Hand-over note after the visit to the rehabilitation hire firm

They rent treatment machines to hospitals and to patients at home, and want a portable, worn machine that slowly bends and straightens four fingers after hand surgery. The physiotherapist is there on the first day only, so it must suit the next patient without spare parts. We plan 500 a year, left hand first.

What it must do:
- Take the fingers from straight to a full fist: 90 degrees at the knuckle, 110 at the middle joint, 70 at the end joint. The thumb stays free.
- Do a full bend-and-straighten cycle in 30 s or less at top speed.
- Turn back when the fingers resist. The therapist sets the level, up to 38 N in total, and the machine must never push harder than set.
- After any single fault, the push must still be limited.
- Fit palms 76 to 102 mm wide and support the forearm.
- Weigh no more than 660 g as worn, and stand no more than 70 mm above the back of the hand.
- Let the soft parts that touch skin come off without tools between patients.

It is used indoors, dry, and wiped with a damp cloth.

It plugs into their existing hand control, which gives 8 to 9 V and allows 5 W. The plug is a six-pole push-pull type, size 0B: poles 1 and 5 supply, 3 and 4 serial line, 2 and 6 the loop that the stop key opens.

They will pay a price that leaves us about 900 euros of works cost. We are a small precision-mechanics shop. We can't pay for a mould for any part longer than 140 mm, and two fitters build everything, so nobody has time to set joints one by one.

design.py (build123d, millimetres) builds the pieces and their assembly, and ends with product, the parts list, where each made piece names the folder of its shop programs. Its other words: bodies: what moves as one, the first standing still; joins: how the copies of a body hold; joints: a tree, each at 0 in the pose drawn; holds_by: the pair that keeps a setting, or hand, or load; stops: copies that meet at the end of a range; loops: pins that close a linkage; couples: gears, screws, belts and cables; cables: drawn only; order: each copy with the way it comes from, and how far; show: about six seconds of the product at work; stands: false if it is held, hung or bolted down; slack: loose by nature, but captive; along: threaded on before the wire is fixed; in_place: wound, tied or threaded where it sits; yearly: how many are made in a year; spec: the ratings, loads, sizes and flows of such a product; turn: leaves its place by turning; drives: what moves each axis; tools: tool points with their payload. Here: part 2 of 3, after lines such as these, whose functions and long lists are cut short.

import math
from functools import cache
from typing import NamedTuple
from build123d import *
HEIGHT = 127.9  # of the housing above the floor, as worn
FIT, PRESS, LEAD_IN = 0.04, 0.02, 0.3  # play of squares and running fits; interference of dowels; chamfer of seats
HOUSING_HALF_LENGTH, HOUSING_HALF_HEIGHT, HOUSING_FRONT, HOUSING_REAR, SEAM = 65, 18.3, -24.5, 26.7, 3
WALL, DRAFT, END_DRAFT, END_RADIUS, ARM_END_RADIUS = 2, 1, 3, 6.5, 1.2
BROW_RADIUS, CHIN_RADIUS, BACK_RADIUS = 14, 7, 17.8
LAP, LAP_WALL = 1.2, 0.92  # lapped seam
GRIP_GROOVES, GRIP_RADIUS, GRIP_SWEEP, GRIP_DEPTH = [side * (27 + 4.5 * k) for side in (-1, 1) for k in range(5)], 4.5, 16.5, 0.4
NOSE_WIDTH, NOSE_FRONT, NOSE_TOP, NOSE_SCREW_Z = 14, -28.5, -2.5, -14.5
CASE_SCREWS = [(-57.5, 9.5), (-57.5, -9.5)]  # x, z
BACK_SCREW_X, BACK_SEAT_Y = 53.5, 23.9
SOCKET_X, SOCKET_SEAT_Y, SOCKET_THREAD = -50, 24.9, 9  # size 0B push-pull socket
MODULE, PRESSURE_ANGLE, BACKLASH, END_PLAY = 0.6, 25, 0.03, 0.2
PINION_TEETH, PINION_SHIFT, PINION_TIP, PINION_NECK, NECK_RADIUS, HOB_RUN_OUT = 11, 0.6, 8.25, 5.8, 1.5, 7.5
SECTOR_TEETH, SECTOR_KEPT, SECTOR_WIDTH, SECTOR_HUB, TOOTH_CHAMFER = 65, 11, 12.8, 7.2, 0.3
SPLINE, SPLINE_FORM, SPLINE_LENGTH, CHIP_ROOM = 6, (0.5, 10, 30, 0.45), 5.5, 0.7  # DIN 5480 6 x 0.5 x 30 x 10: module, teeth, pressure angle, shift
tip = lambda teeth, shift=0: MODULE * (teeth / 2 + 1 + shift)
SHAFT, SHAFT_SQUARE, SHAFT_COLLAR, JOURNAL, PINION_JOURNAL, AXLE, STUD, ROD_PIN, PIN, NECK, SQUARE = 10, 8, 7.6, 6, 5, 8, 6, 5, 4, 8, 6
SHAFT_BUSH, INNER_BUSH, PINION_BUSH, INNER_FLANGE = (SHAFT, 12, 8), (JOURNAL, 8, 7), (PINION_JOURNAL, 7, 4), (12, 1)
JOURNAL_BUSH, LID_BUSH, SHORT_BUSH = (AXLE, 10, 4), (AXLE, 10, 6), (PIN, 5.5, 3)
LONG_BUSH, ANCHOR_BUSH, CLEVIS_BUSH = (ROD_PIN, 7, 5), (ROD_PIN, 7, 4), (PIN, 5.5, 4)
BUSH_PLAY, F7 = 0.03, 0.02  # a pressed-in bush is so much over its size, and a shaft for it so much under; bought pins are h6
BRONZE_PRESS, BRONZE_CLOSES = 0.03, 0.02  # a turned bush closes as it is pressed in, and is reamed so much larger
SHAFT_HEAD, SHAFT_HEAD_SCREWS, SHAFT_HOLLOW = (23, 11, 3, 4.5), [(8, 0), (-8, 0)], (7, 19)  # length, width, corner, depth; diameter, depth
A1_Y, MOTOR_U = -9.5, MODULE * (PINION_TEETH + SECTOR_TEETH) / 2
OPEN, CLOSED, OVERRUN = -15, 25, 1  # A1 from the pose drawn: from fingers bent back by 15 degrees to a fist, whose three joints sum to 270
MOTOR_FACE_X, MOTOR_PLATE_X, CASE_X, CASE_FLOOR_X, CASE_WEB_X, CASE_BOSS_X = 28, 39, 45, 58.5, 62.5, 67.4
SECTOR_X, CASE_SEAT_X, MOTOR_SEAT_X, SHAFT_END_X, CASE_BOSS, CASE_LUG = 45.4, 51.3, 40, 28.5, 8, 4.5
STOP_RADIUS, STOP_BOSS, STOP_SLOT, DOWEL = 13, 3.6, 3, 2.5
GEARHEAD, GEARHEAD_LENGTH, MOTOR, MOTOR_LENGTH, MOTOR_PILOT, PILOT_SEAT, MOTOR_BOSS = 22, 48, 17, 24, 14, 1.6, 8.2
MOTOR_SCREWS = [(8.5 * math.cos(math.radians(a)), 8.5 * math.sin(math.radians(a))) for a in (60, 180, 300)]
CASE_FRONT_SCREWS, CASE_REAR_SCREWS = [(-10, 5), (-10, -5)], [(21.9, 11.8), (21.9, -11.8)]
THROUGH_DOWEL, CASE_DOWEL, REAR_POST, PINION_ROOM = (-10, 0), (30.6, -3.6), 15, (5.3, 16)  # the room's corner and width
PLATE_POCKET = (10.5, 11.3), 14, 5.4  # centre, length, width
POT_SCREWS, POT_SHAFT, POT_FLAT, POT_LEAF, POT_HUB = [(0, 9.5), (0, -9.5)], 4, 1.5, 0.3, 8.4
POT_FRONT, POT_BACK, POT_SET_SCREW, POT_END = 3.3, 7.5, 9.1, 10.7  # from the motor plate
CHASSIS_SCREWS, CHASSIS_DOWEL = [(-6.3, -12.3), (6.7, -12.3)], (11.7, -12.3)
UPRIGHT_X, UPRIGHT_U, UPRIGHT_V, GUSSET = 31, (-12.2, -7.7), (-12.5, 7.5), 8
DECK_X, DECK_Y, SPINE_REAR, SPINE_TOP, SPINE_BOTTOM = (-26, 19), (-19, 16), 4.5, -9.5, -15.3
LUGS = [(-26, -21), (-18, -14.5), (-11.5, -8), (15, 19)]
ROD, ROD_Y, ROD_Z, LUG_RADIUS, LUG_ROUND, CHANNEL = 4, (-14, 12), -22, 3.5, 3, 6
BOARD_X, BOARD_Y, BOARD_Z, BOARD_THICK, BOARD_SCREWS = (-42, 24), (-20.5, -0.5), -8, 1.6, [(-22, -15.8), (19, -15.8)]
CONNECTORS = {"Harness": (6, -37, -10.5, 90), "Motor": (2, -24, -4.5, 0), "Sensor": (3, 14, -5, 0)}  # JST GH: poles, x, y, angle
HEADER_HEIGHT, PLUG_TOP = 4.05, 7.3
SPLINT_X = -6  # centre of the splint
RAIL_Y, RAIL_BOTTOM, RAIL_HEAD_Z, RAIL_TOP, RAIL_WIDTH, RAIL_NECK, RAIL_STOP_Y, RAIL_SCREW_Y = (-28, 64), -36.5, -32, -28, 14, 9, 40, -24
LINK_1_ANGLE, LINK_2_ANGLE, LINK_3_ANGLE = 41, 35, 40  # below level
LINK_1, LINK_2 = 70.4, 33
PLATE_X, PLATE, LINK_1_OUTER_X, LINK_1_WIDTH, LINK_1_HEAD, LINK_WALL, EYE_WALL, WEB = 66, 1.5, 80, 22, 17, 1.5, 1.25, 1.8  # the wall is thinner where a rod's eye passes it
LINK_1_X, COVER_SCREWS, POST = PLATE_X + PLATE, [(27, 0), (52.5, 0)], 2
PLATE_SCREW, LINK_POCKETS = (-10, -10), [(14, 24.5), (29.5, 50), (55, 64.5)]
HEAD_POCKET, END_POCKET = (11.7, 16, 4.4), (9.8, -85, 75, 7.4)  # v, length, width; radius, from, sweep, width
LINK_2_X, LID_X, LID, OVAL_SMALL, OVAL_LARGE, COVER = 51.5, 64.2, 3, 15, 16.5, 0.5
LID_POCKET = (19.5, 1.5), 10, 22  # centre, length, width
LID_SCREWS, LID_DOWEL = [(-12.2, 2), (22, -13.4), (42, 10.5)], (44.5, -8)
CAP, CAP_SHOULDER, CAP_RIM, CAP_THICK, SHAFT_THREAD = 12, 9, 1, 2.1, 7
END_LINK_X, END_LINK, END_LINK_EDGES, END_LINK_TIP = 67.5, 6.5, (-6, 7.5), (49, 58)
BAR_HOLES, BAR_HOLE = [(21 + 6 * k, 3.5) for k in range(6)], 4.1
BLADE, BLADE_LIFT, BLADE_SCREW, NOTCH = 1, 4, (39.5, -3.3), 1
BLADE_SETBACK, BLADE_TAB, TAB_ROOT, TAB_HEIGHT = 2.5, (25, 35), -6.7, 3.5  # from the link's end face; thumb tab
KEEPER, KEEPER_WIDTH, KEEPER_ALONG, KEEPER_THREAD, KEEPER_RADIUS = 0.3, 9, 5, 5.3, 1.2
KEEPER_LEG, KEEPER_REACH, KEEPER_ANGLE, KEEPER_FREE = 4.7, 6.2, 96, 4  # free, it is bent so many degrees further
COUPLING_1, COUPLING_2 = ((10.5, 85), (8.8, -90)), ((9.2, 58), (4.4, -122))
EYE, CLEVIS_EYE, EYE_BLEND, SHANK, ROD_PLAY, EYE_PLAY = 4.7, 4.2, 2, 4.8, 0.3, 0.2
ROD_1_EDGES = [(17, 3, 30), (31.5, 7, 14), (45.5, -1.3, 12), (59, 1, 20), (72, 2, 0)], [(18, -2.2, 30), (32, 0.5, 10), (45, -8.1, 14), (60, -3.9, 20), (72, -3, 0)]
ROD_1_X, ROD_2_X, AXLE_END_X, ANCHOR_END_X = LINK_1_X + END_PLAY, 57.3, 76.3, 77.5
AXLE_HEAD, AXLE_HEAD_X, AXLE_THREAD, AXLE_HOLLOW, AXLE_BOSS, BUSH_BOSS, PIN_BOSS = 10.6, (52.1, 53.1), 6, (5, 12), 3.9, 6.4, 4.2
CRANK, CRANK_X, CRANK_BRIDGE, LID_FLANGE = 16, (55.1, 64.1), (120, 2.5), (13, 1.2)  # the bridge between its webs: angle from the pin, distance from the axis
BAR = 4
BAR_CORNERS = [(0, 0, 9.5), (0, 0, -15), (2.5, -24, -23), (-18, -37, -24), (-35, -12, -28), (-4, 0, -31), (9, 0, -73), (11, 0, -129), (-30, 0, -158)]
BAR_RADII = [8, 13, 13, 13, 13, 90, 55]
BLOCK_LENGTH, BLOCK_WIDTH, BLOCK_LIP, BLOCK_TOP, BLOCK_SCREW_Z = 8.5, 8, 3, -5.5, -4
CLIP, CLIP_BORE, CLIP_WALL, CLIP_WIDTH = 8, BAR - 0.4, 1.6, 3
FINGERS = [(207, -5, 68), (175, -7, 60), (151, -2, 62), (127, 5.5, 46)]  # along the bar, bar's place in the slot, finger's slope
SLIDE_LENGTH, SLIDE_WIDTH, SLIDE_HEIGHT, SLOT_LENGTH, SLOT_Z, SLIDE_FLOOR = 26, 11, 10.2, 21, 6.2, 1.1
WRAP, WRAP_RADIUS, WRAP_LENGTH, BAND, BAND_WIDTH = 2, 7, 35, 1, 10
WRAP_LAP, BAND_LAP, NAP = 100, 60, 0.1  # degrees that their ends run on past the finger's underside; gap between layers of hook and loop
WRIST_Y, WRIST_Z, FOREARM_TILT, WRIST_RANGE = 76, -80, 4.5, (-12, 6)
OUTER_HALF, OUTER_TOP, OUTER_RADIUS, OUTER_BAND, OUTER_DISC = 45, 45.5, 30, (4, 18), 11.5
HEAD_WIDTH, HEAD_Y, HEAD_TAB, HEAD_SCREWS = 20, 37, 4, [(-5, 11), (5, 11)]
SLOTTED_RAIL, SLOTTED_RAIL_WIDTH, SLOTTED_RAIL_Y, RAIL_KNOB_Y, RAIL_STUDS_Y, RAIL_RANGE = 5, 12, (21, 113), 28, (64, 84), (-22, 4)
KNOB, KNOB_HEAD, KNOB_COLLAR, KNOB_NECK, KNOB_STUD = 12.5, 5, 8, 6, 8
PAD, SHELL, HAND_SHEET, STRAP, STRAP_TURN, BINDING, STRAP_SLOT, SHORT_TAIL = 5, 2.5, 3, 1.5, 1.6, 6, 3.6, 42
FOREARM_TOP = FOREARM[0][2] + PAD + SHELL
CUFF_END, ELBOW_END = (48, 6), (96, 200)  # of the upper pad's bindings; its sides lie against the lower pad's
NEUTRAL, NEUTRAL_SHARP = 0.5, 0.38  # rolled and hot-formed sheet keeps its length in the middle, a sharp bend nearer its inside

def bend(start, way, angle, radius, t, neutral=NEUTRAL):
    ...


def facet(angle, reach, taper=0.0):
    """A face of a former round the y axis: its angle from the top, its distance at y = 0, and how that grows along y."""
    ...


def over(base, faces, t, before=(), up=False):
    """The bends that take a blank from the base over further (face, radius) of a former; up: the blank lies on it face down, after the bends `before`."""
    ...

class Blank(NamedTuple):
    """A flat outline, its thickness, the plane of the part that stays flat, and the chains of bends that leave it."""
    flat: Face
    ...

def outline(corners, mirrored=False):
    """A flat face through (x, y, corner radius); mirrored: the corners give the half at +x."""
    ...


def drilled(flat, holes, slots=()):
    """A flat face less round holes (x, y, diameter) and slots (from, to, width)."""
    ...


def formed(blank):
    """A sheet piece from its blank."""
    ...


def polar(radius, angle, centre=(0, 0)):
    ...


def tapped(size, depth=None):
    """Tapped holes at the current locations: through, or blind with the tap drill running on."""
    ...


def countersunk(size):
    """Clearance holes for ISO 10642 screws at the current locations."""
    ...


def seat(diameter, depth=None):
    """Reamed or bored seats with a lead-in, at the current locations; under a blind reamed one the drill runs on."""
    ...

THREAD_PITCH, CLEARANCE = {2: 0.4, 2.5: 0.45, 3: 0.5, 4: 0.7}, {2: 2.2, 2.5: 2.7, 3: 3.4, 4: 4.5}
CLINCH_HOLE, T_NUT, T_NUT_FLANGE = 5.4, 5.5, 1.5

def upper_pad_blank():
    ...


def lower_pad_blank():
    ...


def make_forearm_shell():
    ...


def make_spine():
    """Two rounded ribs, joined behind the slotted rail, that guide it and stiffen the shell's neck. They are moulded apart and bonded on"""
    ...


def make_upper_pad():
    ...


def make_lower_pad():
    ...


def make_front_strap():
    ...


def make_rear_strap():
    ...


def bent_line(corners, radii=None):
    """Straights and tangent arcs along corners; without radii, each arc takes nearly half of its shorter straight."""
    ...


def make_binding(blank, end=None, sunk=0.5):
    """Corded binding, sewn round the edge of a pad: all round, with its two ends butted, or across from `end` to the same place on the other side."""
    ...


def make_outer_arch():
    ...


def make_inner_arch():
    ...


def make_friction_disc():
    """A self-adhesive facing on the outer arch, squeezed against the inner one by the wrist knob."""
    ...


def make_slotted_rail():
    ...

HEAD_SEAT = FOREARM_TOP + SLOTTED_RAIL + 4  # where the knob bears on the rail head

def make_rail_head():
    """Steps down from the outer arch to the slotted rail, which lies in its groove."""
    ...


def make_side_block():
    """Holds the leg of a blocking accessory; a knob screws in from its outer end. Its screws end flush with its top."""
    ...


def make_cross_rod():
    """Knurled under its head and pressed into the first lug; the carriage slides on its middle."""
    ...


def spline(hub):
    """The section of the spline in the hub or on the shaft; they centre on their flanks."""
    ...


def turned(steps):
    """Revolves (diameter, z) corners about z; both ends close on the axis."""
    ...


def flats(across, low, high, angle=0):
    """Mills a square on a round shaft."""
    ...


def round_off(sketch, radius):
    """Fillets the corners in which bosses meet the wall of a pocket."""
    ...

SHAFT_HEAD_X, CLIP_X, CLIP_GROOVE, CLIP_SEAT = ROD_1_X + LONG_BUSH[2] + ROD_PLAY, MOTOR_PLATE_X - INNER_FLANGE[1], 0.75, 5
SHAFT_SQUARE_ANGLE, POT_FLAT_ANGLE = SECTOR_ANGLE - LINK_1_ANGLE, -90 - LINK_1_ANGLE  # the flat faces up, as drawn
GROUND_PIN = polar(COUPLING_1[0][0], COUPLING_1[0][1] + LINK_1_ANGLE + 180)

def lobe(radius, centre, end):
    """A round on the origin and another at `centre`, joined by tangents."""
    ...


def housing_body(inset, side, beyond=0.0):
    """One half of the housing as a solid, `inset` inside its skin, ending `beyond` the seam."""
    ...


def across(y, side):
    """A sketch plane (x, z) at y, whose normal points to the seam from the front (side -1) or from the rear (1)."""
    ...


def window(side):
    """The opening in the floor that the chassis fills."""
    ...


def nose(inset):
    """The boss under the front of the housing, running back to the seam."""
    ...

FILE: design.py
@cache
def front_skin():
    """The outside of the front half: body, nose and grip grooves."""
    with BuildPart() as skin:
        add(housing_body(0, -1))
        add(nose(0))
        centre = polar(GRIP_SWEEP + GRIP_DEPTH - BROW_RADIUS, -45, (HOUSING_FRONT + BROW_RADIUS, HOUSING_HALF_HEIGHT - 0.2 - BROW_RADIUS))
        for x in GRIP_GROOVES:
            with BuildSketch(Plane((x, *centre), x_dir=(1, 0, 0), z_dir=(0, 1, 0))):
                with Locations((0, -GRIP_SWEEP - GRIP_RADIUS)):
                    Circle(GRIP_RADIUS)
            revolve(axis=Axis((0, *centre), (1, 0, 0)), revolution_arc=90, mode=Mode.SUBTRACT)
    return skin.part


def make_front_housing():
    with BuildPart() as half:
        add(front_skin())
        add(housing_body(WALL, -1, 1), mode=Mode.SUBTRACT)
        add(nose(WALL), mode=Mode.SUBTRACT)
        add(window(-1), mode=Mode.SUBTRACT)
        add(housing_body(LAP_WALL, -1, 1).split(Plane((0, SEAM - LAP - 0.2, 0), z_dir=(0, 1, 0))), mode=Mode.SUBTRACT)
        add(peg(0, NOSE_SCREW_Z, 3.5, DECK_Y[0], NOSE_FRONT + WALL / 2 - DECK_Y[0]))  # the nose screw's sleeve bears on the chassis
        add(peg(0, NOSE_SCREW_Z, CLEARANCE[4] / 2, NOSE_FRONT - 1, 12), mode=Mode.SUBTRACT)
        add([peg(x, z, 2.7, SEAM, -35) & housing_body(WALL / 2, -1) for x, z in CASE_SCREWS])  # bosses for the tapping screws
        add([peg(x, z, radius, SEAM - depth, depth + 1) for x, z in CASE_SCREWS for radius, depth in ((1, 23.5), (1.55, 10))], mode=Mode.SUBTRACT)
        with BuildSketch(Plane.YZ.offset(HOUSING_HALF_LENGTH - WALL - 1)):  # the gear case's boss passes this notch
            front, top, low = A1_Y - CASE_BOSS - 0.4, CASE_BOSS + 0.4, GROUND_PIN[1] - CASE_LUG - 0.4
            add(outline([(SEAM + 1, top + 0.3, 0), (front, top, CASE_BOSS), (front, low, CASE_BOSS + 3), (SEAM + 1, low - 0.3, 0)]))
        extrude(amount=WALL + 2, mode=Mode.SUBTRACT)
    return half.part


BACK_SCREW_SEAT = BACK_SEAT_Y + WALL


def peg(x, z, radius, y, length):
    """A drafted round boss or hole along y, which is smallest at y."""
    return Solid.make_cone(radius, radius + abs(length) * math.tan(math.radians(DRAFT / 2 + 0.1)), abs(length), Plane((x, y, z), z_dir=(0, length, 0)))


def make_rear_housing():
    with BuildPart() as half:
        add(housing_body(0, 1))
        add(housing_body(LAP_WALL + 0.1, -1).split(Plane((0, SEAM - LAP, 0), z_dir=(0, 1, 0))))
        add(housing_body(WALL, 1), mode=Mode.SUBTRACT)
        extrude(housing_body(WALL, 1).faces().sort_by(Axis.Y)[0], LAP + 1, dir=(0, -1, 0), mode=Mode.SUBTRACT)  # the lap is straight inside, so that its tip fills
        bosses = [*(peg(x, z, 4.2, SEAM, 25) for x, z in CASE_SCREWS), peg(SOCKET_X, 0, 6.8, SOCKET_SEAT_Y - WALL, 5), peg(BACK_SCREW_X, 0, 3.6, BACK_SEAT_Y, 5)]
        add([boss & housing_body(WALL / 2, 1) for boss in bosses])
        add(rear_recesses(), mode=Mode.SUBTRACT)
        add([*(peg(x, z, 1.6, SEAM + WALL + 1, -5) for x, z in CASE_SCREWS), peg(BACK_SCREW_X, 0, CLEARANCE[2.5] / 2, HOUSING_REAR, -5)], mode=Mode.SUBTRACT)
        with BuildSketch(across(HOUSING_REAR, 1)):  # panel hole of the 0B socket, with its two flats
            with Locations((SOCKET_X, 0)):
                Circle(SOCKET_THREAD / 2 + 0.05)
                Rectangle(8.3, 12, mode=Mode.INTERSECT)
        extrude(amount=5, mode=Mode.SUBTRACT)
        add(window(1), mode=Mode.SUBTRACT)
    return half.part


def rear_recesses():
    """Screw wells and spot faces in the back of the housing."""
    return [*(peg(x, z, 2.9, SEAM + WALL, 25) for x, z in CASE_SCREWS), peg(SOCKET_X, 0, 5.4, SOCKET_SEAT_Y, 5), peg(BACK_SCREW_X, 0, 2.7, BACK_SCREW_SEAT, 5)]


def case_outline():
    """Gear case and motor plate follow the inside of the housing."""
    high, front, rear = HOUSING_HALF_HEIGHT - WALL - 0.7, HOUSING_FRONT + WALL + 0.3 - A1_Y, BACK_SEAT_Y - A1_Y
    return outline([(front, -high, CHIN_RADIUS - WALL), (rear, -high, 14), (rear, high, 14), (front, high, BROW_RADIUS - WALL)])


def make_motor_plate():
    """The gearmotor stands on its boss, in which the pinion's hub runs."""
    thick, boss = CASE_X - MOTOR_PLATE_X, MOTOR_PLATE_X - MOTOR_FACE_X
    with BuildPart() as plate:
        extrude(case_outline(), thick, dir=(0, 0, 1))
        with BuildSketch():
            add([Pos(MOTOR_U, 0) * lobe(MOTOR_BOSS, screw, POST) for screw in MOTOR_SCREWS])
        extrude(amount=-boss)
        with Locations(Plane.XY.rotated((0, 180, 0))):
            seat(INNER_BUSH[1])
            with Locations((-MOTOR_U, 0, boss)):
                Hole((MOTOR_PILOT + FIT) / 2, PILOT_SEAT)
            with Locations((-MOTOR_U, 0, boss - PILOT_SEAT)):
                seat(*SHAFT_BUSH[1:])
                Hole(SHAFT / 2 + 0.3)
            with Locations((-CHASSIS_DOWEL[0], CHASSIS_DOWEL[1])):
                seat(DOWEL - PRESS)
        with Locations((0, 0, thick)):
            with Locations(*((MOTOR_U + u, v) for u, v in MOTOR_SCREWS)):
                CounterBoreHole(CLEARANCE[2] / 2, 2.1, CASE_X - MOTOR_SEAT_X)
            with Locations(*CHASSIS_SCREWS):
                CounterBoreHole(CLEARANCE[2.5] / 2, 2.4, 2.7)
            with Locations(*CASE_FRONT_SCREWS):
                Hole(CLEARANCE[2.5] / 2)
            with Locations(THROUGH_DOWEL):
                seat(DOWEL - PRESS)
            with Locations(CASE_DOWEL):
                seat(DOWEL - PRESS, 4)
            with Locations(*CASE_REAR_SCREWS):
                tapped(2.5, 4.5)
            with Locations(*POT_SCREWS):
                tapped(2)
        with BuildSketch(Plane.XY.offset(thick)):  # the hard stops lie just outside the controller's limits
            swing = (CLOSED - OPEN) / 2 + OVERRUN
            SlotArc(CenterArc((0, 0), STOP_RADIUS, -swing + 0.5, 2 * swing - 1, mode=Mode.PRIVATE), PIN + 0.2)
        extrude(amount=-STOP_SLOT, mode=Mode.SUBTRACT)
        with BuildSketch(Plane.XY.offset(thick)):  # lightening pocket
            with Locations(PLATE_POCKET[0]):
                SlotOverall(*PLATE_POCKET[1:])
        extrude(amount=WEB - thick, mode=Mode.SUBTRACT)
    return plate.part


def make_gear_case():
    """Its boss carries the output shaft and the fixed pin of the first coupling rod, close up to the arm."""
    floor, web, boss = (x - CASE_X for x in (CASE_FLOOR_X, CASE_WEB_X, CASE_BOSS_X))
    with BuildPart() as case:
        extrude(case_outline(), web, dir=(0, 0, 1))
        extrude(Pos(0, 0, web) * lobe(CASE_BOSS, GROUND_PIN, CASE_LUG), boss - web, dir=(0, 0, 1))
        with BuildSketch():  # room for the sector and the pinion, between a front and a rear post
            Circle(tip(SECTOR_TEETH, -PINION_SHIFT) + 0.5)
            Rectangle(2 * REAR_POST, 2 * HOUSING_HALF_HEIGHT)
            RectangleRounded(MOTOR_U + PINION_ROOM[0], PINION_ROOM[1], PINION_ROOM[0], align=(Align.MIN, Align.CENTER))
            with Locations((-SECTOR_HUB - 0.3, 0)):
                RectangleRounded(20, 2 * UPRIGHT_V[1] + 1, 2, align=(Align.MAX, Align.CENTER), mode=Mode.SUBTRACT)
        extrude(amount=floor, mode=Mode.SUBTRACT)
        with Locations((0, 0, boss)):
            seat(SHAFT_BUSH[1])
            with Locations(GROUND_PIN):
                seat(ROD_PIN - PRESS)
        with Locations((MOTOR_U, 0, web)):
            seat(PINION_BUSH[1])
        with Locations(Plane.XY.rotated((180, 0, 0))):
            with Locations(*CASE_FRONT_SCREWS):
                tapped(2.5, 7)
            with Locations(*((u, -v) for u, v in (THROUGH_DOWEL, CASE_DOWEL))):
                seat(DOWEL + PRESS, 5.5)
        with Locations(*((u, v, web) for u, v in CASE_REAR_SCREWS)):
            CounterBoreHole(CLEARANCE[2.5] / 2, 2.5, CASE_WEB_X - CASE_SEAT_X)
        with Locations(Plane((BACK_SEAT_Y - A1_Y, 0, BACK_SCREW_X - CASE_X), z_dir=(1, 0, 0))):
            Hole(1.25, 6)
    return case.part


def make_chassis():
    """A deck that fills the housing's window, lugs for the cross rods below it, and a spine that carries the board. Its end and its upright carry the motor plate."""
    under, (left, right), (front, rear), notch = -HOUSING_HALF_HEIGHT, DECK_X, DECK_Y, MOTOR_PLATE_X - POT_BACK - 0.5
    with BuildPart() as chassis:
        with BuildSketch(Plane.XY.offset(under)):
            add(outline([(left, front, 0), (right, front, 0), (right, rear, 0), (left, rear, 0)]))
        extrude(amount=SPINE_BOTTOM - under)
        with BuildSketch(Plane.XY.offset(SPINE_BOTTOM)):
            add(outline([(MOTOR_PLATE_X, front, 0), (MOTOR_PLATE_X, A1_Y - CHANNEL / 2, 0), (notch, A1_Y - CHANNEL / 2, 2.6), (notch, A1_Y + CHANNEL / 2, 2.6), (MOTOR_PLATE_X, A1_Y + CHANNEL / 2, 0), (MOTOR_PLATE_X, SPINE_REAR, 0),
                         (8, SPINE_REAR, 4), (8, A1_Y - CHANNEL / 2, 3.2), (-5, A1_Y - CHANNEL / 2, 1), (-5, front, 0)]))
        extrude(amount=SPINE_TOP - SPINE_BOTTOM)
        with Locations((UPRIGHT_X, A1_Y + UPRIGHT_U[0], UPRIGHT_V[0])):
            Box(MOTOR_PLATE_X - UPRIGHT_X, UPRIGHT_U[1] - UPRIGHT_U[0], UPRIGHT_V[1] - UPRIGHT_V[0], align=Align.MIN)
        with BuildSketch(Plane.XY.offset(UPRIGHT_V[0])):
            Polygon((UPRIGHT_X, front), (UPRIGHT_X - GUSSET, front), (UPRIGHT_X, A1_Y + UPRIGHT_U[0]), align=None)
        extrude(amount=SPINE_TOP - UPRIGHT_V[0])
        with Locations((0, A1_Y, SPINE_TOP)):  # a driver reaches the potentiometer's lower screw along this channel
            Box(2 * MOTOR_PLATE_X, CHANNEL, CHANNEL, mode=Mode.SUBTRACT)
        with Locations(*((x, y, SPINE_BOTTOM) for x, y in BOARD_SCREWS)):
            Cylinder(2.6, BOARD_Z - SPINE_BOTTOM, align=(Align.CENTER, Align.CENTER, Align.MIN))
        for a, b in LUGS:
            with BuildSketch(Plane.YZ.offset(a)):
                for y in ROD_Y:
                    add(outline([(y - LUG_RADIUS, under, 0), (y - LUG_RADIUS, ROD_Z - LUG_RADIUS, LUG_ROUND), (y + LUG_RADIUS, ROD_Z - LUG_RADIUS, LUG_ROUND), (y + LUG_RADIUS, under, 0)]))
                    with Locations((y, ROD_Z)):
                        Circle(ROD / 2, mode=Mode.SUBTRACT)
            extrude(amount=b - a, dir=(1, 0, 0))
        with Locations(*((x, y, BOARD_Z) for x, y in BOARD_SCREWS)):
            tapped(2, 5)
        with Locations(across(front, 1)), Locations((0, NOSE_SCREW_Z)):
            tapped(4, 8)
        with Locations(Plane((MOTOR_PLATE_X, A1_Y, 0), x_dir=(0, 1, 0), z_dir=(1, 0, 0))):
            with Locations(*CHASSIS_SCREWS):
                tapped(2.5, 7.5)
            with Locations(*CASE_FRONT_SCREWS):
                Hole(CLEARANCE[2.5] / 2, MOTOR_PLATE_X - UPRIGHT_X)
            with Locations(CHASSIS_DOWEL, THROUGH_DOWEL):
                seat(DOWEL + PRESS, 4.5)
    return chassis.part


def make_drive_board():
    with BuildPart() as board:
        with BuildSketch():
            with Locations((sum(BOARD_X) / 2, sum(BOARD_Y) / 2)):
                Rectangle(BOARD_X[1] - BOARD_X[0], BOARD_Y[1] - BOARD_Y[0])
            with Locations(*BOARD_SCREWS):
                Circle(CLEARANCE[2] / 2, mode=Mode.SUBTRACT)
        extrude(amount=BOARD_THICK)
    return board.part


# ---------------------------------------------------------------- arm
BEND_2, BEND_3 = LINK_2_ANGLE - LINK_1_ANGLE, LINK_3_ANGLE - LINK_2_ANGLE
A2, A3 = (LINK_1, 0), (LINK_2, 0)
ANCHOR = polar(COUPLING_2[0][0], COUPLING_2[0][1] + BEND_2, A2)  # on the first link
CRANK_PIN = polar(COUPLING_1[1][0], COUPLING_1[1][1] - BEND_2)  # on the middle link
CLEVIS_ANGLE = COUPLING_2[1][1] - BEND_3  # on the end link
CLEVIS_PIN = polar(COUPLING_2[1][0], CLEVIS_ANGLE)


def rod_ends(coupling, axis):
    return polar(*coupling[0]), polar(*coupling[1], axis)


def follows(coupling, axis, turn):
    """How far a rod turns the next link on `axis`, when its own link turns so far."""
    (radius, angle), (crank, drawn) = coupling
    pin, length = polar(radius, angle - turn), math.dist(*rod_ends(coupling, axis))
    span = math.dist(pin, axis)
    return math.degrees(math.atan2(-pin[1], axis[0] - pin[0]) + math.acos((crank**2 + span**2 - length**2) / (2 * crank * span))) - 180 - drawn


A2_RANGE = [follows(COUPLING_1, A2, a) for a in (OPEN, CLOSED)]
A3_RANGE = [follows(COUPLING_2, A3, a) for a in A2_RANGE]


def swept(pin, travel, width, mode=Mode.SUBTRACT):
    """The way of the pin (radius, angle) of the body before, seen from a link that turns through `travel` and on to its stops."""
    SlotArc(CenterArc((0, 0), pin[0], pin[1] - travel[1] - 3 * OVERRUN, travel[1] - travel[0] + 6 * OVERRUN, mode=Mode.PRIVATE), width, mode=mode)


ROD_1_LENGTH, ROD_2_LENGTH = math.dist(*rod_ends(COUPLING_1, A2)), math.dist(*rod_ends(COUPLING_2, A3))


def rod_outline(edges, eyes):
    """A shank from the first eye along two edges, and eyes as (u, radius)."""
    with BuildSketch() as flat:
        add(outline([(0, -SHANK / 2, 0), *edges[1], *edges[0][::-1], (0, SHANK / 2, 0)]))
        for u, radius in eyes:
            with Locations((u, 0)):
                Circle(radius)
        fillet([v for v in flat.vertices() if abs(v.Y) > 0.5 and any(abs(math.hypot(v.X - u, v.Y) - radius) < 0.01 for u, radius in eyes)], EYE_BLEND)
    return flat.face()


def make_first_rod():
    """As thick as its bushes are long. Its edges are milled, since it bends to and fro at every stroke."""
    _, bore, thick = LONG_BUSH
    with BuildPart() as rod:
        extrude(rod_outline(ROD_1_EDGES, [(0, EYE), (ROD_1_LENGTH, EYE)]), thick, dir=(0, 0, 1))
        with Locations((0, 0, thick), (ROD_1_LENGTH, 0, thick)):
            seat(bore)
    return rod.part


ROD_2_BUSHES = {0: ANCHOR_BUSH, ROD_2_LENGTH: CLEVIS_BUSH}


def second_rod_blank():
    flat = rod_outline([[(ROD_2_LENGTH, side * SHANK / 2, 0)] for side in (1, -1)], [(0, EYE), (ROD_2_LENGTH, CLEVIS_EYE)])
    return Blank(flat, ANCHOR_BUSH[2], Plane.XY, [])


def make_second_rod():
    blank = second_rod_blank()
    with BuildPart() as rod:
        extrude(blank.flat, blank.t, dir=(0, 0, 1))
        for u, (_, bore, _) in ROD_2_BUSHES.items():
            with Locations((u, 0, blank.t)):
                seat(bore)
    return rod.part


def first_link_outline(inset=0.0, end_inset=0.0):
    with BuildSketch() as face:
        Circle(LINK_1_HEAD - inset)
        with Locations(A2):
            Circle(OVAL_SMALL - end_inset)
        Rectangle(LINK_1, LINK_1_WIDTH - 2 * inset, align=(Align.MIN, Align.CENTER))
        fillet([v for v in face.vertices() if 0 < v.X < LINK_1 and abs(v.Y) > 1], 25 + inset)
    return face.face()


ROD_ROOM = SHAFT_HEAD_X - LINK_1_X


def make_first_link():
    """A tray for the first coupling rod, open toward the housing. It sits on the output shaft's head, and carries the axle of A2 and the second rod's anchor."""
    thick = LINK_1_OUTER_X - LINK_1_X
    with BuildPart() as link:
        extrude(first_link_outline(), thick, dir=(0, 0, 1))
        fillet(link.edges().group_by(Axis.Z)[-1], 2)
        with BuildSketch() as room:
            add(first_link_outline(LINK_WALL, EYE_WALL))
            add(Pos(A2) * lobe(AXLE_BOSS, (ANCHOR[0] - LINK_1, ANCHOR[1]), STUD / 2 + 2.5), mode=Mode.SUBTRACT)
            with Locations(PLATE_SCREW, *COVER_SCREWS):
                Circle(POST, mode=Mode.SUBTRACT)
            round_off(room, 1.6)
        extrude(amount=ROD_ROOM, mode=Mode.SUBTRACT)
        with BuildSketch(Plane.XY.offset(ROD_ROOM)):  # lightening pockets
            for near, far in LINK_POCKETS:
                with Locations((near, 0)):
                    RectangleRounded(far - near, LINK_1_WIDTH - 2 * LINK_WALL, 3.2, align=(Align.MIN, Align.CENTER))
            with Locations((0, HEAD_POCKET[0]), (0, -HEAD_POCKET[0])):
                SlotOverall(*HEAD_POCKET[1:])
            SlotArc(CenterArc(A2, *END_POCKET[:3], mode=Mode.PRIVATE), END_POCKET[3])
        extrude(amount=thick - ROD_ROOM - WEB, mode=Mode.SUBTRACT)
        with BuildSketch(Plane.XY.offset(ROD_ROOM)):
            RectangleRounded(*SHAFT_HEAD[:2], SHAFT_HEAD[2] - 0.2)
        extrude(amount=SHAFT_HEAD[3], mode=Mode.SUBTRACT)
        with Locations(Plane.XY.rotated((180, 0, 0))):
            with Locations(*((u, -v) for u, v in (PLATE_SCREW, *COVER_SCREWS))):
                tapped(2, 5.5)
            with Locations(A2):
                seat(STUD - PRESS, AXLE_END_X - LINK_1_X)
            with Locations((ANCHOR[0], -ANCHOR[1])):
                seat(STUD - PRESS, ANCHOR_END_X - LINK_1_X)
        with Locations(*((u, v, thick) for u, v in (*SHAFT_HEAD_SCREWS, A2))):
            countersunk(3)
    return link.part


def link_plate_blank():
    """It ends at the middle link. Its opening passes the output shaft's head, and clears the gear case's boss."""
    with BuildSketch() as flat:
        add(first_link_outline())
        with Locations(A2):
            Circle(OVAL_SMALL + 0.4, mode=Mode.SUBTRACT)
            Rectangle(2 * OVAL_SMALL - 7, 3 * OVAL_SMALL, mode=Mode.SUBTRACT)
        RectangleRounded(SHAFT_HEAD[0] + 0.6, SHAFT_HEAD[1] + 0.6, SHAFT_HEAD[2], mode=Mode.SUBTRACT)
        swept(COUPLING_1[0], (OPEN, CLOSED), 2 * (CASE_LUG + ROD_PLAY))
        for turn in (OPEN - 3 * OVERRUN, CLOSED + 3 * OVERRUN):
            add(lobe(CASE_BOSS + ROD_PLAY, polar(COUPLING_1[0][0], COUPLING_1[0][1] - turn), CASE_LUG + ROD_PLAY), mode=Mode.SUBTRACT)
    return Blank(drilled(flat.face(), [(*p, CLEARANCE[2]) for p in COVER_SCREWS]), PLATE, Plane.XY, [])


def make_link_plate():
    with BuildPart() as plate:
        extrude(link_plate_blank().flat, PLATE, dir=(0, 0, 1))
        with Locations(PLATE_SCREW), Locations(Plane.XY.rotated((180, 0, 0))):
            countersunk(2)
    return plate.part


def oval(inset=0.0):
    return lobe(OVAL_SMALL - inset, A3, OVAL_LARGE - inset)


FLOOR_2_X, JOURNAL_BUSH_X, END_BUSH_X = LINK_2_X + COVER + LINK_WALL, AXLE_HEAD_X[1] + 0.1, LINK_2_X + COVER
LID_BUSH_X, NECK_SEAT, LID_DOWEL_SEAT = LID_X + LID + END_PLAY - LID_BUSH[2], NECK + 2, 5.4  # both bushes of the lid stand proud of it, and take the thrust


def make_middle_link():
    """A tray for the second coupling rod and its crank, open toward the first link. One boss on its floor holds the axle's inner bush and the crank pin's end."""
    thick, floor, boss, seat_top = (x - LINK_2_X for x in (LID_X, FLOOR_2_X, JOURNAL_BUSH_X + JOURNAL_BUSH[2], END_BUSH_X + SHORT_BUSH[2]))
    with BuildPart() as link:
        extrude(oval(), thick, dir=(0, 0, 1))
        fillet(link.edges().group_by(Axis.Z)[0], 1)
        extrude(oval(LINK_WALL), COVER, dir=(0, 0, 1), mode=Mode.SUBTRACT)
        for low, high in ((boss, thick), (floor, boss)):
            with BuildSketch(Plane.XY.offset(low)) as room:
                add(lobe(OVAL_SMALL - EYE_WALL, A3, OVAL_LARGE - LINK_WALL))
                with Locations(*LID_SCREWS, LID_DOWEL):
                    Circle(POST + 0.5, mode=Mode.SUBTRACT)
                if low == floor:
                    add(lobe(BUSH_BOSS, tuple(2 * c for c in CRANK_PIN), PIN_BOSS - 1), mode=Mode.SUBTRACT)
                round_off(room, 1.6)
            extrude(amount=high - low, mode=Mode.SUBTRACT)
        with Locations((*A3, floor)):
            Cylinder(SHORT_BUSH[1] / 2 + 1.7, seat_top - floor, align=(Align.CENTER, Align.CENTER, Align.MIN))
        with Locations((*A3, seat_top)):
            seat(SHORT_BUSH[1])
        with Locations((0, 0, boss)):
            seat(JOURNAL_BUSH[1])
            with Locations(CRANK_PIN):
                seat(ROD_PIN - PRESS)
        with Locations(Plane.XY.rotated((180, 0, 0))):
            Hole(AXLE_HEAD / 2 + 0.2, JOURNAL_BUSH_X - LINK_2_X)
        with Locations((0, 0, thick)):
            with Locations(*LID_SCREWS):
                tapped(2, 6)
            with Locations(LID_DOWEL):
                seat(DOWEL - PRESS, LID_DOWEL_SEAT)
    return link.part


def make_link_lid():
    """Located by the crank pin and a dowel. An inner boss holds the axle's main bush and the crank pin, close to the first rod; the anchor pin passes through its slot."""
    inner = LID_BUSH_X - LID_X
    with BuildPart() as lid:
        extrude(oval(), LID, dir=(0, 0, 1))
        extrude(lobe(BUSH_BOSS, CRANK_PIN, PIN_BOSS), inner, dir=(0, 0, 1))
        with BuildSketch():
            swept(COUPLING_2[0], A2_RANGE, STUD + 2 * EYE_PLAY, Mode.ADD)
        extrude(amount=LID, both=True, mode=Mode.SUBTRACT)
        with BuildSketch():  # lightening pocket
            with Locations(LID_POCKET[0]):
                RectangleRounded(*LID_POCKET[1:], 3.2)
        extrude(amount=LID - LINK_WALL, mode=Mode.SUBTRACT)
        with Locations((0, 0, LID)):
            seat(LID_BUSH[1])
            with Locations(A3):
                CounterBoreHole(NECK_SEAT / 2, LID_FLANGE[0] / 2 + 0.1, LID_FLANGE[1] - END_PLAY)
            with Locations(*LID_SCREWS):
                countersunk(2)
        with Locations(Plane.XY.rotated((180, 0, 0))):
            with Locations((CRANK_PIN[0], -CRANK_PIN[1], -inner)):
                seat(ROD_PIN - PRESS)
            with Locations((LID_DOWEL[0], -LID_DOWEL[1])):
                seat(DOWEL + PRESS)
    return lid.part


FLANGE_Z = LID + END_PLAY - LID_FLANGE[1]
FLANGED_BUSH = NECK, [(NECK_SEAT + BRONZE_PRESS - 2 * LEAD_IN, 0), (NECK_SEAT + BRONZE_PRESS, LEAD_IN), (NECK_SEAT + BRONZE_PRESS, FLANGE_Z), (LID_FLANGE[0], FLANGE_Z), (LID_FLANGE[0], LID + END_PLAY)]


def make_flanged_bush():
    """Greased bronze; it carries the end shaft's neck."""
    bore, steps = FLANGED_BUSH
    with BuildPart() as bush:
        turned(steps)
        Hole(bore / 2)
    return bush.part


AXLE_STEPS = [(AXLE_HEAD, AXLE_HEAD_X[0]), (AXLE_HEAD, AXLE_HEAD_X[1]), (AXLE - F7, AXLE_HEAD_X[1]), (AXLE - F7, LINK_1_X - LEAD_IN / 2), (AXLE - F7 - LEAD_IN, LINK_1_X),
              (STUD, LINK_1_X), (STUD, AXLE_END_X - 1), (STUD - 2 * LEAD_IN, AXLE_END_X)]


def make_middle_shaft():
    """The axle of A2. A screw draws its shoulder tight against the first link; it carries no torque, and its head keeps the middle link on."""
    with BuildPart() as axle:
        turned(AXLE_STEPS)
        fillet(axle.edges().filter_by_position(Axis.Z, LINK_1_X - 0.01, LINK_1_X + 0.01).sort_by(SortBy.LENGTH)[0], LEAD_IN)
        with Locations((0, 0, AXLE_END_X)):
            tapped(3, AXLE_THREAD)
        with Locations(Pos(0, 0, AXLE_HEAD_X[0]) * Rot(180, 0, 0)):
            Hole(AXLE_HOLLOW[0] / 2, AXLE_HOLLOW[1])
    return axle.part


ANCHOR_SHOULDER_X = ROD_2_X + ANCHOR_BUSH[2] + 0.1
ANCHOR_STEPS = [(ROD_PIN - 2 * LEAD_IN, ROD_2_X - END_PLAY), (ROD_PIN, ROD_2_X - END_PLAY + LEAD_IN), (ROD_PIN, ANCHOR_SHOULDER_X), (STUD, ANCHOR_SHOULDER_X),
                (STUD, ANCHOR_END_X - LEAD_IN), (STUD - 2 * LEAD_IN, ANCHOR_END_X)]


def make_anchor_pin():
    """Pressed into the first link; its spigot holds the second rod, inside the middle link."""
    with BuildPart() as pin:
        turned(ANCHOR_STEPS)
    return pin.part


END_SHAFT_X, CLEVIS_X, CLEVIS_SEAT = END_LINK_X + END_LINK - 0.1, (ROD_2_X - 0.1, ANCHOR_SHOULDER_X), 8.6
END_SHAFT_STEPS = [(PIN - F7 - 2 * LEAD_IN, END_BUSH_X + END_PLAY), (PIN - F7, END_BUSH_X + END_PLAY + LEAD_IN), (PIN - F7, CRANK_X[0]), (CRANK, CRANK_X[0]), (CRANK, CRANK_X[1]),
                   (NECK - FIT, CRANK_X[1]), (NECK - FIT, END_SHAFT_X - LEAD_IN), (NECK - FIT - 2 * LEAD_IN, END_SHAFT_X)]


def make_end_shaft():
    """From its inner end: journal, a crank of two webs that hold the second rod's pin, neck, and the tapped square for the end link."""
    with BuildPart() as shaft:
        turned(END_SHAFT_STEPS)
        flats(SQUARE, END_LINK_X, END_SHAFT_X)
        with Locations(Pos(0, 0, CLEVIS_X[0]) * Rot(0, 0, CLEVIS_ANGLE + CRANK_BRIDGE[0]) * Pos(CRANK_BRIDGE[1], 0)):
            Box(CRANK, 2 * CRANK, CLEVIS_X[1] - CLEVIS_X[0], align=(Align.MAX, Align.CENTER, Align.MIN), mode=Mode.SUBTRACT)
        with Locations(Pos(*CLEVIS_PIN, CRANK_X[0]) * Rot(180, 0, 0)):
            Hole((PIN - PRESS) / 2, CLEVIS_SEAT)
            Hole((PIN - 0.2) / 2, CLEVIS_SEAT + 0.6)
        with Locations((0, 0, END_SHAFT_X)):
            tapped(3, SHAFT_THREAD)
    return shaft.part


def oval_cover_blank():
    return Blank(oval(LINK_WALL + 0.15), COVER, Plane.XY, [])


def make_oval_cover():
    """Self-adhesive; closes the axle and bush ends of the middle link toward the hand."""
    return formed(oval_cover_blank())


CAP_STEPS = [(CAP_SHOULDER, 0), (CAP_SHOULDER, CAP_THICK - CAP_RIM), (CAP, CAP_THICK - CAP_RIM), (CAP, CAP_THICK)]


def make_cap():
    """Holds the end link on its square; its shoulder is the lock blade's pivot."""
    with BuildPart() as cap:
        turned(CAP_STEPS)
        with Locations((0, 0, CAP_THICK)):
            countersunk(3)
    return cap.part


def tip_face():
    """The slanted end face of the end link, with its origin at the keeper's screw."""
    top, low = Vector(END_LINK_TIP[0], END_LINK_EDGES[0]), Vector(END_LINK_TIP[1], END_LINK_EDGES[1])
    down = (low - top).normalized()
    return Plane(top + down * KEEPER_ALONG + Vector(0, 0, END_LINK / 2), x_dir=(0, 0, 1), z_dir=(down.Y, -down.X, 0))


END_SQUARE = SQUARE - FIT - PRESS


def make_end_link():
    top, low = END_LINK_EDGES
    with BuildPart() as link:
        with BuildSketch():
            add(outline([(-7, top, 6), (END_LINK_TIP[0], top, 1.5), (END_LINK_TIP[1], low, 1), (-7, low, 6)]))
            Rectangle(END_SQUARE, END_SQUARE, mode=Mode.SUBTRACT)
        extrude(amount=END_LINK)
        with Locations(BLADE_SCREW), Locations(Plane.XY.rotated((180, 0, 0))):  # the tip of this screw stops the lock blade
            CounterSinkHole(1, 1.12 * 2, counter_sink_angle=90)
        with Locations(Plane.XY.rotated((180, 0, 0))), Locations(*((x, -y) for x, y in BAR_HOLES)):
            seat(BAR_HOLE)
        with Locations(tip_face()):
            tapped(2.5, KEEPER_THREAD)
    return link.part

def lock_blade_blank():
    """Its tip stands back from the link's end face, so that it swings clear of the keeper. A thumb lifts it by the tab, which is bent outward."""
    top, edge, face = END_LINK_EDGES[0], BAR_HOLES[0][1] - BAR / 2 + NOTCH, tip_face().offset(-BLADE_SETBACK)
    end = lambda v: face.origin.X - (v - face.origin.Y) * face.z_dir.Y / face.z_dir.X
    fold = bend((0, TAB_ROOT), (0, -1), 90, BLADE, BLADE, NEUTRAL_SHARP)
    (near, far), rim = BLADE_TAB, TAB_ROOT - fold.length - TAB_HEIGHT
    with BuildSketch() as flat:
        Circle(CAP / 2 + 0.4)
        add(outline([(near, rim, 2), (far, rim, 2), (far, 0, 0), (near, 0, 0)]))
        add(outline([(0, top, 0), (end(top), top, 1), (end(edge), edge, 0.4), (0, edge, 0)]))
        Circle(CAP_SHOULDER / 2 + 0.1, mode=Mode.SUBTRACT)
        SlotArc(CenterArc((0, 0), math.hypot(*BLADE_SCREW), math.degrees(math.atan2(BLADE_SCREW[1], BLADE_SCREW[0])), BLADE_LIFT - 0.15, mode=Mode.PRIVATE), CLEARANCE[2], mode=Mode.SUBTRACT)
    return Blank(flat.face(), BLADE, Plane.XY, [[fold]])


def make_lock_blade():
    return formed(lock_blade_blank())


def keeper_blank():
    """A spring angle on the end face. Its narrow leg slopes down on the lock blade, above the bar's holes, and presses it on the link with 7 N."""
    slope, half = math.radians(KEEPER_ANGLE - 90), KEEPER_WIDTH / 2
    leg = (KEEPER_REACH - KEEPER_RADIUS * (1 + math.sin(slope))) / math.cos(slope)
    start = END_LINK / 2 + BLADE + leg * math.sin(slope) - KEEPER_RADIUS * math.cos(slope)
    corner = bend((start, 0), (1, 0), -KEEPER_ANGLE, KEEPER_RADIUS, KEEPER)
    end, step = start + corner.length + leg, half - KEEPER_LEG
    flat = outline([(-END_LINK / 2, -half, 2), (start - 0.6, -half, 1.5), (start - 0.6, step, 0.5), (end, step, 0.8), (end, half, 0.8), (-END_LINK / 2, half, 2)])
    return Blank(drilled(flat, [(0, 0, CLEARANCE[2.5])]), KEEPER, Plane.XY, [[corner]])


def make_keeper():
    return formed(keeper_blank())


# ---------------------------------------------------------------- finger bar, slides and wraps
@cache
def bar_line():
    return bent_line([Vector(p) for p in BAR_CORNERS], BAR_RADII)


def on_bar(length):
    """The point and the direction of the bar so far from its locked end."""
    for edge in bar_line():
        if length <= edge.length:
            return edge @ (length / edge.length), edge % (length / edge.length)
        length -= edge.length


BAR_CHAMFER = 0.5


def make_finger_bar():
    with BuildPart() as bar:
        with BuildSketch(Plane(BAR_CORNERS[0], z_dir=(0, 0, -1))):
            Circle(BAR / 2)
        sweep(path=Wire(bar_line()))
        chamfer([face.edge() for face in bar.faces().filter_by(GeomType.PLANE)], BAR_CHAMFER)
        with Locations((0, NOTCH - BAR / 2, END_LINK - 0.1)):  # the lock blade drops into this notch
            Box(BAR, BAR, BLADE + 0.2, align=(Align.CENTER, Align.MAX, Align.MIN), mode=Mode.SUBTRACT)
    return bar.part


def make_bar_block():
    """Bonded on the bar and set by a screw, so that the bar stays whole where it bends most; its lip lies under the end link and keeps the bar from turning."""
    under = END_LINK_EDGES[1] - BAR_HOLES[0][1] + 0.06
    with BuildPart() as block:
        with BuildSketch(Plane.XY.offset(-BLOCK_LENGTH)):
            add(outline([(-BLOCK_WIDTH / 2, BLOCK_TOP, 1), (BLOCK_WIDTH / 2, BLOCK_TOP, 1), (BLOCK_WIDTH / 2, under + 2, 0), (-BLOCK_WIDTH / 2, under + 2, 0)]))
        extrude(amount=BLOCK_LENGTH + BLOCK_LIP)
        with Locations((0, under, 0)):
            Box(20, 20, 20, align=(Align.CENTER, Align.MAX, Align.MIN), mode=Mode.SUBTRACT)
        seat(BAR + PRESS)
        with Locations(Plane.XZ.offset(-BLOCK_TOP)), Locations((0, BLOCK_SCREW_Z)):
            Hole(1.5, -BLOCK_TOP)
    return block.part


def make_clip():
    """An elastic ring with a tab, stretched by a ninth on the bar."""
    with BuildPart() as clip:
        with BuildSketch():
            Circle(CLIP_BORE / 2 + CLIP_WALL)
            with Locations((-CLIP / 2 + 0.5, 0)):
                RectangleRounded(3, CLIP_WALL, 0.6)
            Circle(CLIP_BORE / 2, mode=Mode.SUBTRACT)
        extrude(amount=CLIP_WIDTH / 2, both=True)
    return clip.part


def make_slide():
    """The bar runs in the upper slot, the finger band through the lower. y points to the fingertip."""
    half = SLIDE_LENGTH / 2
    with BuildPart() as slide:
        with BuildSketch(Plane.YZ) as side:
            add(outline([(-half + 4, 0, 1), (half - 4, 0, 1), (half, 3, 2), (half, SLIDE_HEIGHT, 2.5), (-half, SLIDE_HEIGHT, 2.5), (-half, 3, 2)]))
            with Locations((0, SLOT_Z)):
                RectangleRounded(SLOT_LENGTH + 1.5, BAR + 0.7, 1.2, mode=Mode.SUBTRACT)
            with Locations((0, SLIDE_FLOOR + BAND / 2 + 0.15)):
                RectangleRounded(BAND_WIDTH + 5, BAND + 0.3, 0.5, mode=Mode.SUBTRACT)
        extrude(amount=SLIDE_WIDTH / 2, both=True, taper=DRAFT * 0.6)
    return slide.part


def wrap_blank():
    """Long over the nail and short under the finger, so that the end joint can bend. One end runs on inside the other."""
    base, layer, half = Plane.XY.offset(WRAP_RADIUS), WRAP + NAP, WRAP_LENGTH / 2
    outer, inner = bend((WRAP / 2, 0), (1, 0), -180, WRAP_RADIUS, WRAP), bend((-WRAP / 2, 0), (-1, 0), -180, WRAP_RADIUS - layer / 2, WRAP)
    tongue = bend(inner.start + inner.way * (inner.length + WRAP), inner.way, -WRAP_LAP, WRAP_RADIUS - layer, WRAP)
    edge = lambda side, end: [(side * x, y, r) for x, y, r in ((7, -half, 3), (15, -9, 5), (end, -8, 0), (end, 7, 0), (17, 7, 5), (8, half, 3))][::side]
    return Blank(outline(edge(1, outer.start.X + outer.length + WRAP) + edge(-1, tongue.length + 1 - tongue.start.X)), WRAP, base, [[outer], [inner, tongue]])


def band_blank():
    """Hook-and-loop tape through the slide; its ends cross under the finger and close on each other."""
    base, chains, ends = Plane.XY.offset(WRAP_RADIUS + WRAP + SLIDE_FLOOR + 0.15), [], []
    for side, radius in ((1, WRAP_RADIUS + WRAP), (-1, WRAP_RADIUS + WRAP + BAND + NAP)):
        down = over(base, [(facet(side * 70, radius + WRAP / 2 * math.sin(math.radians(70))), 1.5), (facet(side * 180, radius), radius)], BAND)
        lap = bend(down[-1].start + down[-1].way * (down[-1].length + WRAP), down[-1].way, -BAND_LAP, radius, BAND)
        chains.append([*down, lap])
        ends += [(lap.start.X + side * (lap.length + 1), s * side * BAND_WIDTH / 2, 0) for s in (-1, 1)]
    return Blank(outline(ends), BAND, base, chains)


def make_wrap():
    return formed(wrap_blank())


def make_band():
    return formed(band_blank())


# ---------------------------------------------------------------- bought parts
HEADS = {"ISO4762": {2: (3.8, 2), 2.5: (4.5, 2.5), 3: (5.5, 3)}, "ISO7380": {2.5: (4.7, 1.4), 3: (5.7, 1.65), 4: (7.6, 2.2)}, "ISO7045": {2: (4, 1.6), 2.5: (5, 2.1), 4: (8, 3.1)}, "TAPPING": {2.9: (5.5, 2.4)}}


@cache
def make_screw(kind, d, length):
    with BuildPart() as screw:
        shank, top = [(0.78 * d, -length), (d, 0.11 * d - length)], 0
        if kind == "ISO10642":
            turned([*shank, (d, -0.62 * d), (2.24 * d, 0)])
        elif kind == "ISO4026":
            turned([*shank, (d, 0)])
        else:
            head, top = HEADS[kind][d]
            dome = {"ISO4762": [(head, 0.9 * top), (0.92 * head, top)], "ISO7380": [(head, 0.15 * top), (0.85 * head, 0.55 * top), (0.45 * head, top)]}
            turned([*shank, (d, 0), (head, 0), *dome.get(kind, [(head, 0.45 * top), (0.85 * head, 0.8 * top), (0.6 * head, top)])])
        with BuildSketch(Plane.XY.offset(top)):
            if kind in ("ISO7045", "TAPPING"):
                for angle in (0, 90):
                    Rectangle(1.05 * d, 0.25 * d, rotation=angle)
            else:
                RegularPolygon({"ISO4762": 0.4, "ISO4026": 0.25}.get(kind, 0.31) * d, 6, major_radius=False)
        extrude(amount=-0.42 * d, mode=Mode.SUBTRACT)
    return screw.part


@cache
def make_ring(bore, *steps):
    """Dowels, bushes and round nuts, from their (diameter, z) corners."""
    with BuildPart() as ring:
        turned(steps)
        if bore:
            Hole(bore / 2)
    return ring.part


def make_dowel(d, length):
    return make_ring(0, (0.8 * d, 0), (d, 0.1 * d), (d, length - 0.1 * d), (0.8 * d, length))


def make_wrapped_bush(bore, outside, length, flange=None):
    """It stands on z = 0, with its flange (diameter, thickness) if it has one."""
    foot = [(flange[0], 0), flange, (outside, flange[1])] if flange else [(outside, 0)]
    return make_ring(bore + BUSH_PLAY, *foot, (outside, length))


def make_knob():
    with BuildPart() as knob:
        top = KNOB_NECK + KNOB_HEAD
        turned([(3.2, -KNOB_STUD), (4, 0.4 - KNOB_STUD), (4, 0), (KNOB_COLLAR, 0), (KNOB_COLLAR, KNOB_NECK), (KNOB, KNOB_NECK), (KNOB, top)])
        fillet(knob.edges().filter_by(GeomType.CIRCLE).group_by(SortBy.RADIUS)[-1], 0.8)
        with Locations((0, 0, top)):
            Hole(KNOB / 2 - 1.5, 0.4)
    return knob.part


def make_e_clip():
    with BuildPart() as clip:
        with BuildSketch():
            Circle(5.5)
            Circle(CLIP_SEAT / 2, mode=Mode.SUBTRACT)
            Rectangle(8, 4.1, align=(Align.MIN, Align.CENTER), mode=Mode.SUBTRACT)
        extrude(amount=0.7)
    return clip.part


def make_gearmotor():
    """Face at z = 0, shaft toward +z, two solder tags at the back."""
    back = -GEARHEAD_LENGTH - MOTOR_LENGTH
    with BuildPart() as motor:
        turned([(MOTOR - 1, back), (MOTOR, back + 0.5), (MOTOR, -GEARHEAD_LENGTH), (GEARHEAD, -GEARHEAD_LENGTH), (GEARHEAD, 0), (MOTOR_PILOT, 0), (MOTOR_PILOT, 1.5)])
        with Locations((0, 0, 1.5)):
            Hole(SPLINE / 2 + 0.02, 8)
        with Locations(*MOTOR_SCREWS):
            Hole(1, 5)
        with Locations((-3, 4, back), (-3, -4, back)):
            Box(1.5, 0.4, 4)
    return motor.part


def make_motor_shaft():
    with BuildPart() as shaft:
        turned([(SPLINE, -6.4), (SPLINE, PILOT_SEAT)])
        extrude(Pos(0, 0, PILOT_SEAT) * spline(hub=False), SPLINE_LENGTH, dir=(0, 0, 1))
    return shaft.part


def make_potentiometer():
    """Hollow-shaft type; three tags point to -z. Its case rides on its rotor, and so follows the shaft's play. The two spring legs of its stator coupling stand on z = 0 and keep it from turning."""
    leg, foot = 7, POT_SCREWS[0][1] + 2.4
    with BuildPart() as case:
        turned([(13, -POT_BACK), (13, -POT_FRONT)])
        with BuildSketch(Plane.YZ):
            Polygon((0, -POT_BACK), (leg + POT_LEAF, -POT_BACK), (leg + POT_LEAF, -POT_LEAF), (foot, -POT_LEAF), (foot, 0), (leg, 0), (leg, POT_LEAF - POT_BACK), (0, POT_LEAF - POT_BACK), align=None)
            mirror(about=Plane.YZ)
        extrude(amount=2.2, both=True)
        Hole(3.52)
        with Locations(*POT_SCREWS):
            Hole(CLEARANCE[2] / 2)
        with Locations(*((-5.5, y, -POT_BACK) for y in (-2, 0, 2))):
            Box(0.4, 1, 4)
    return case.part


def make_wiper():
    """The potentiometer's rotor, with a tapped hub behind the case."""
    with BuildPart() as wiper:
        turned([(POT_HUB, -POT_END), (POT_HUB, -POT_BACK - 0.1), (7, -POT_BACK - 0.1), (7, -POT_FRONT)])
        Hole(POT_SHAFT / 2)
        with Locations(Plane((POT_HUB / 2, 0, -POT_SET_SCREW), z_dir=(1, 0, 0))):
            Hole(1, POT_HUB / 2)
    return wiper.part


def make_socket():
    """Size 0B push-pull socket; its flange bears on z = 0."""
    with BuildPart() as socket:
        turned([(5, -16), (5, -13), (7.5, -13), (7.5, -8), (SOCKET_THREAD, -8), (SOCKET_THREAD, 0), (10, 0), (10, 1.2)])
        with Locations((4.1 + 2, 0, -4), (-4.1 - 2, 0, -4)):
            Box(4, 10, 8, mode=Mode.SUBTRACT)
        with Locations((0, 0, 1.2)):
            Hole(3.5, 8)
            with PolarLocations(1.4, 6):
                Hole(0.3, 11)
    return socket.part


def make_socket_nut():
    with BuildPart() as nut:
        with BuildSketch():
            RegularPolygon(5.5, 6, major_radius=False, rotation=30)
            Circle(SOCKET_THREAD / 2, mode=Mode.SUBTRACT)
        extrude(amount=2)
    return nut.part


def make_header(poles):
    with BuildPart() as header:
        Box(1.25 * poles + 3.25, 4.25, HEADER_HEIGHT, align=(Align.CENTER, Align.CENTER, Align.MIN))
        add(make_plug(poles, 0), mode=Mode.SUBTRACT)
    return header.part


@cache
def make_plug(poles, grip=0.06):
    """Its rib keys it in the header."""
    with BuildPart() as plug:
        with BuildSketch(Plane.XY.offset(1)):
            Rectangle(1.25 * poles + 1.25 + grip, 2.4 + grip)
            with Locations((0, 1.2)):
                Rectangle(1.2, 0.8)
        extrude(amount=PLUG_TOP - 1)
    return plug.part


# ---------------------------------------------------------------- places
UNIT = Pos(0, 0, HEIGHT)
DRIVE = UNIT * Plane((0, A1_Y, 0), x_dir=(0, 1, 0), z_dir=(1, 0, 0)).location
GROUND_1 = DRIVE * Rot(0, 0, 180)
ARM_1 = GROUND_1 * Rot(0, 0, LINK_1_ANGLE)
ARM_2 = ARM_1 * Pos(LINK_1, 0) * Rot(0, 0, BEND_2)
ARM_3 = ARM_2 * Pos(LINK_2, 0) * Rot(0, 0, BEND_3)
END = ARM_3 * Pos(0, 0, END_LINK_X)
BAR_PLACE = END * Pos(BAR_HOLES[0])
WIPER = ARM_1 * Pos(0, 0, MOTOR_PLATE_X) * Rot(0, 0, POT_FLAT_ANGLE)
MOTOR_PLACE = DRIVE * Pos(MOTOR_U, 0, MOTOR_FACE_X)
HAND = UNIT * Pos(SPLINT_X, 0, RAIL_BOTTOM)
WRIST = UNIT * Pos(SPLINT_X, WRIST_Y, WRIST_Z)
ARM = WRIST * Rot(FOREARM_TILT, 0, 0)
FLIP = Rot(180, 0, 0)
TO_RIGHT, TO_FRONT, TO_REAR = Rot(0, 90, 0), Rot(90, 0, 0), Rot(-90, 0, 0)


def rod_place(link, coupling, axis, x):
    """On a coupling rod's first eye, with x toward its second."""
    near, far = map(Vector, rod_ends(coupling, axis))
    return link * Plane(near + Vector(0, 0, x), x_dir=far - near, z_dir=(0, 0, 1)).location


ROD_1_PLACE, ROD_2_PLACE = rod_place(ARM_1, COUPLING_1, A2, ROD_1_X), rod_place(ARM_2, COUPLING_2, A3, ROD_2_X)


def sideways(side, x):
    """At the wrist, with z pointing out to one side."""
    return WRIST * Pos(side * x, 0) * Rot(0, side * 90, 0)


def connector(name, make):
    poles, x, y, angle = CONNECTORS[name]
    return UNIT * Pos(x, y, BOARD_Z + BOARD_THICK) * Rot(0, 0, angle) * make(poles)


def bar_frame(length):
    """On the bar, with z along it."""
    point, way = on_bar(length)
    return BAR_PLACE * Plane(point, z_dir=way).location


def finger(number):
    """The axis of a fingertip: y toward its tip, z toward its nail."""
    length, in_slot, slope = FINGERS[number]
    bar = Plane(bar_frame(length))
    along = Vector(0, -math.cos(math.radians(slope)), -math.sin(math.radians(slope)))
    nail = bar.z_dir.cross(along).normalized()
    return Plane(bar.origin - along * in_slot - nail * (SLOT_Z + WRAP_RADIUS + WRAP), x_dir=along.cross(nail), z_dir=nail).location


if __name__ == "__main__":
    rod, clip, slide, wrap, band, side_block = make_cross_rod(), make_clip(), make_slide(), make_wrap(), make_band(), make_side_block()
    knob, friction_disc = make_knob(), make_friction_disc()
    clinch_nut = make_ring(4, (CLINCH_HOLE, -0.9), (CLINCH_HOLE, 0), (7.9, 0), (7.9, 2))
    assembly = Compound(children=[
        ARM * make_forearm_shell(),  # Forearm shell-1
        ARM * make_spine(),  # Spine-1
        ARM * make_upper_pad(),  # Upper pad-1
        ARM * make_lower_pad(),  # Lower pad-1
        ARM * make_binding(upper_pad_blank(), CUFF_END),  # Cuff binding-1
        ARM * make_binding(upper_pad_blank(), ELBOW_END, sunk=-1),  # Elbow binding-1
        ARM * make_binding(lower_pad_blank(), sunk=1),  # Lower binding-1
        ARM * make_front_strap(),  # Front strap-1
        ARM * make_rear_strap(),  # Rear strap-1
        *[ARM * Pos(0, y, FOREARM_TOP - SHELL) * make_ring(4, (8, -T_NUT_FLANGE), (12, -T_NUT_FLANGE / 2), (12, 0), (T_NUT + 0.08, 0), (T_NUT + 0.08, SHELL - 0.2)) for y in RAIL_STUDS_Y],  # Flush nut
        ARM * Pos(0, RAIL_STUDS_Y[1], FOREARM_TOP + SLOTTED_RAIL / 2) * make_screw("ISO4026", 4, 6),  # Guide stud-1
        ARM * Pos(0, RAIL_STUDS_Y[0], FOREARM_TOP + SLOTTED_RAIL) * knob,  # Rail knob-1
        ARM * Pos(0, 0, FOREARM_TOP) * make_slotted_rail(),  # Slotted rail-1
        ARM * make_rail_head(),  # Rail head-1
        ARM * make_outer_arch(),  # Outer arch-1
        *[ARM * Pos(*p, OUTER_TOP) * FLIP * make_screw("ISO10642", 2.5, 6) for p in HEAD_SCREWS],  # Head screw
        ARM * Pos(0, RAIL_KNOB_Y, HEAD_SEAT) * knob,  # Knob-1
        WRIST * make_inner_arch(),  # Inner arch-1
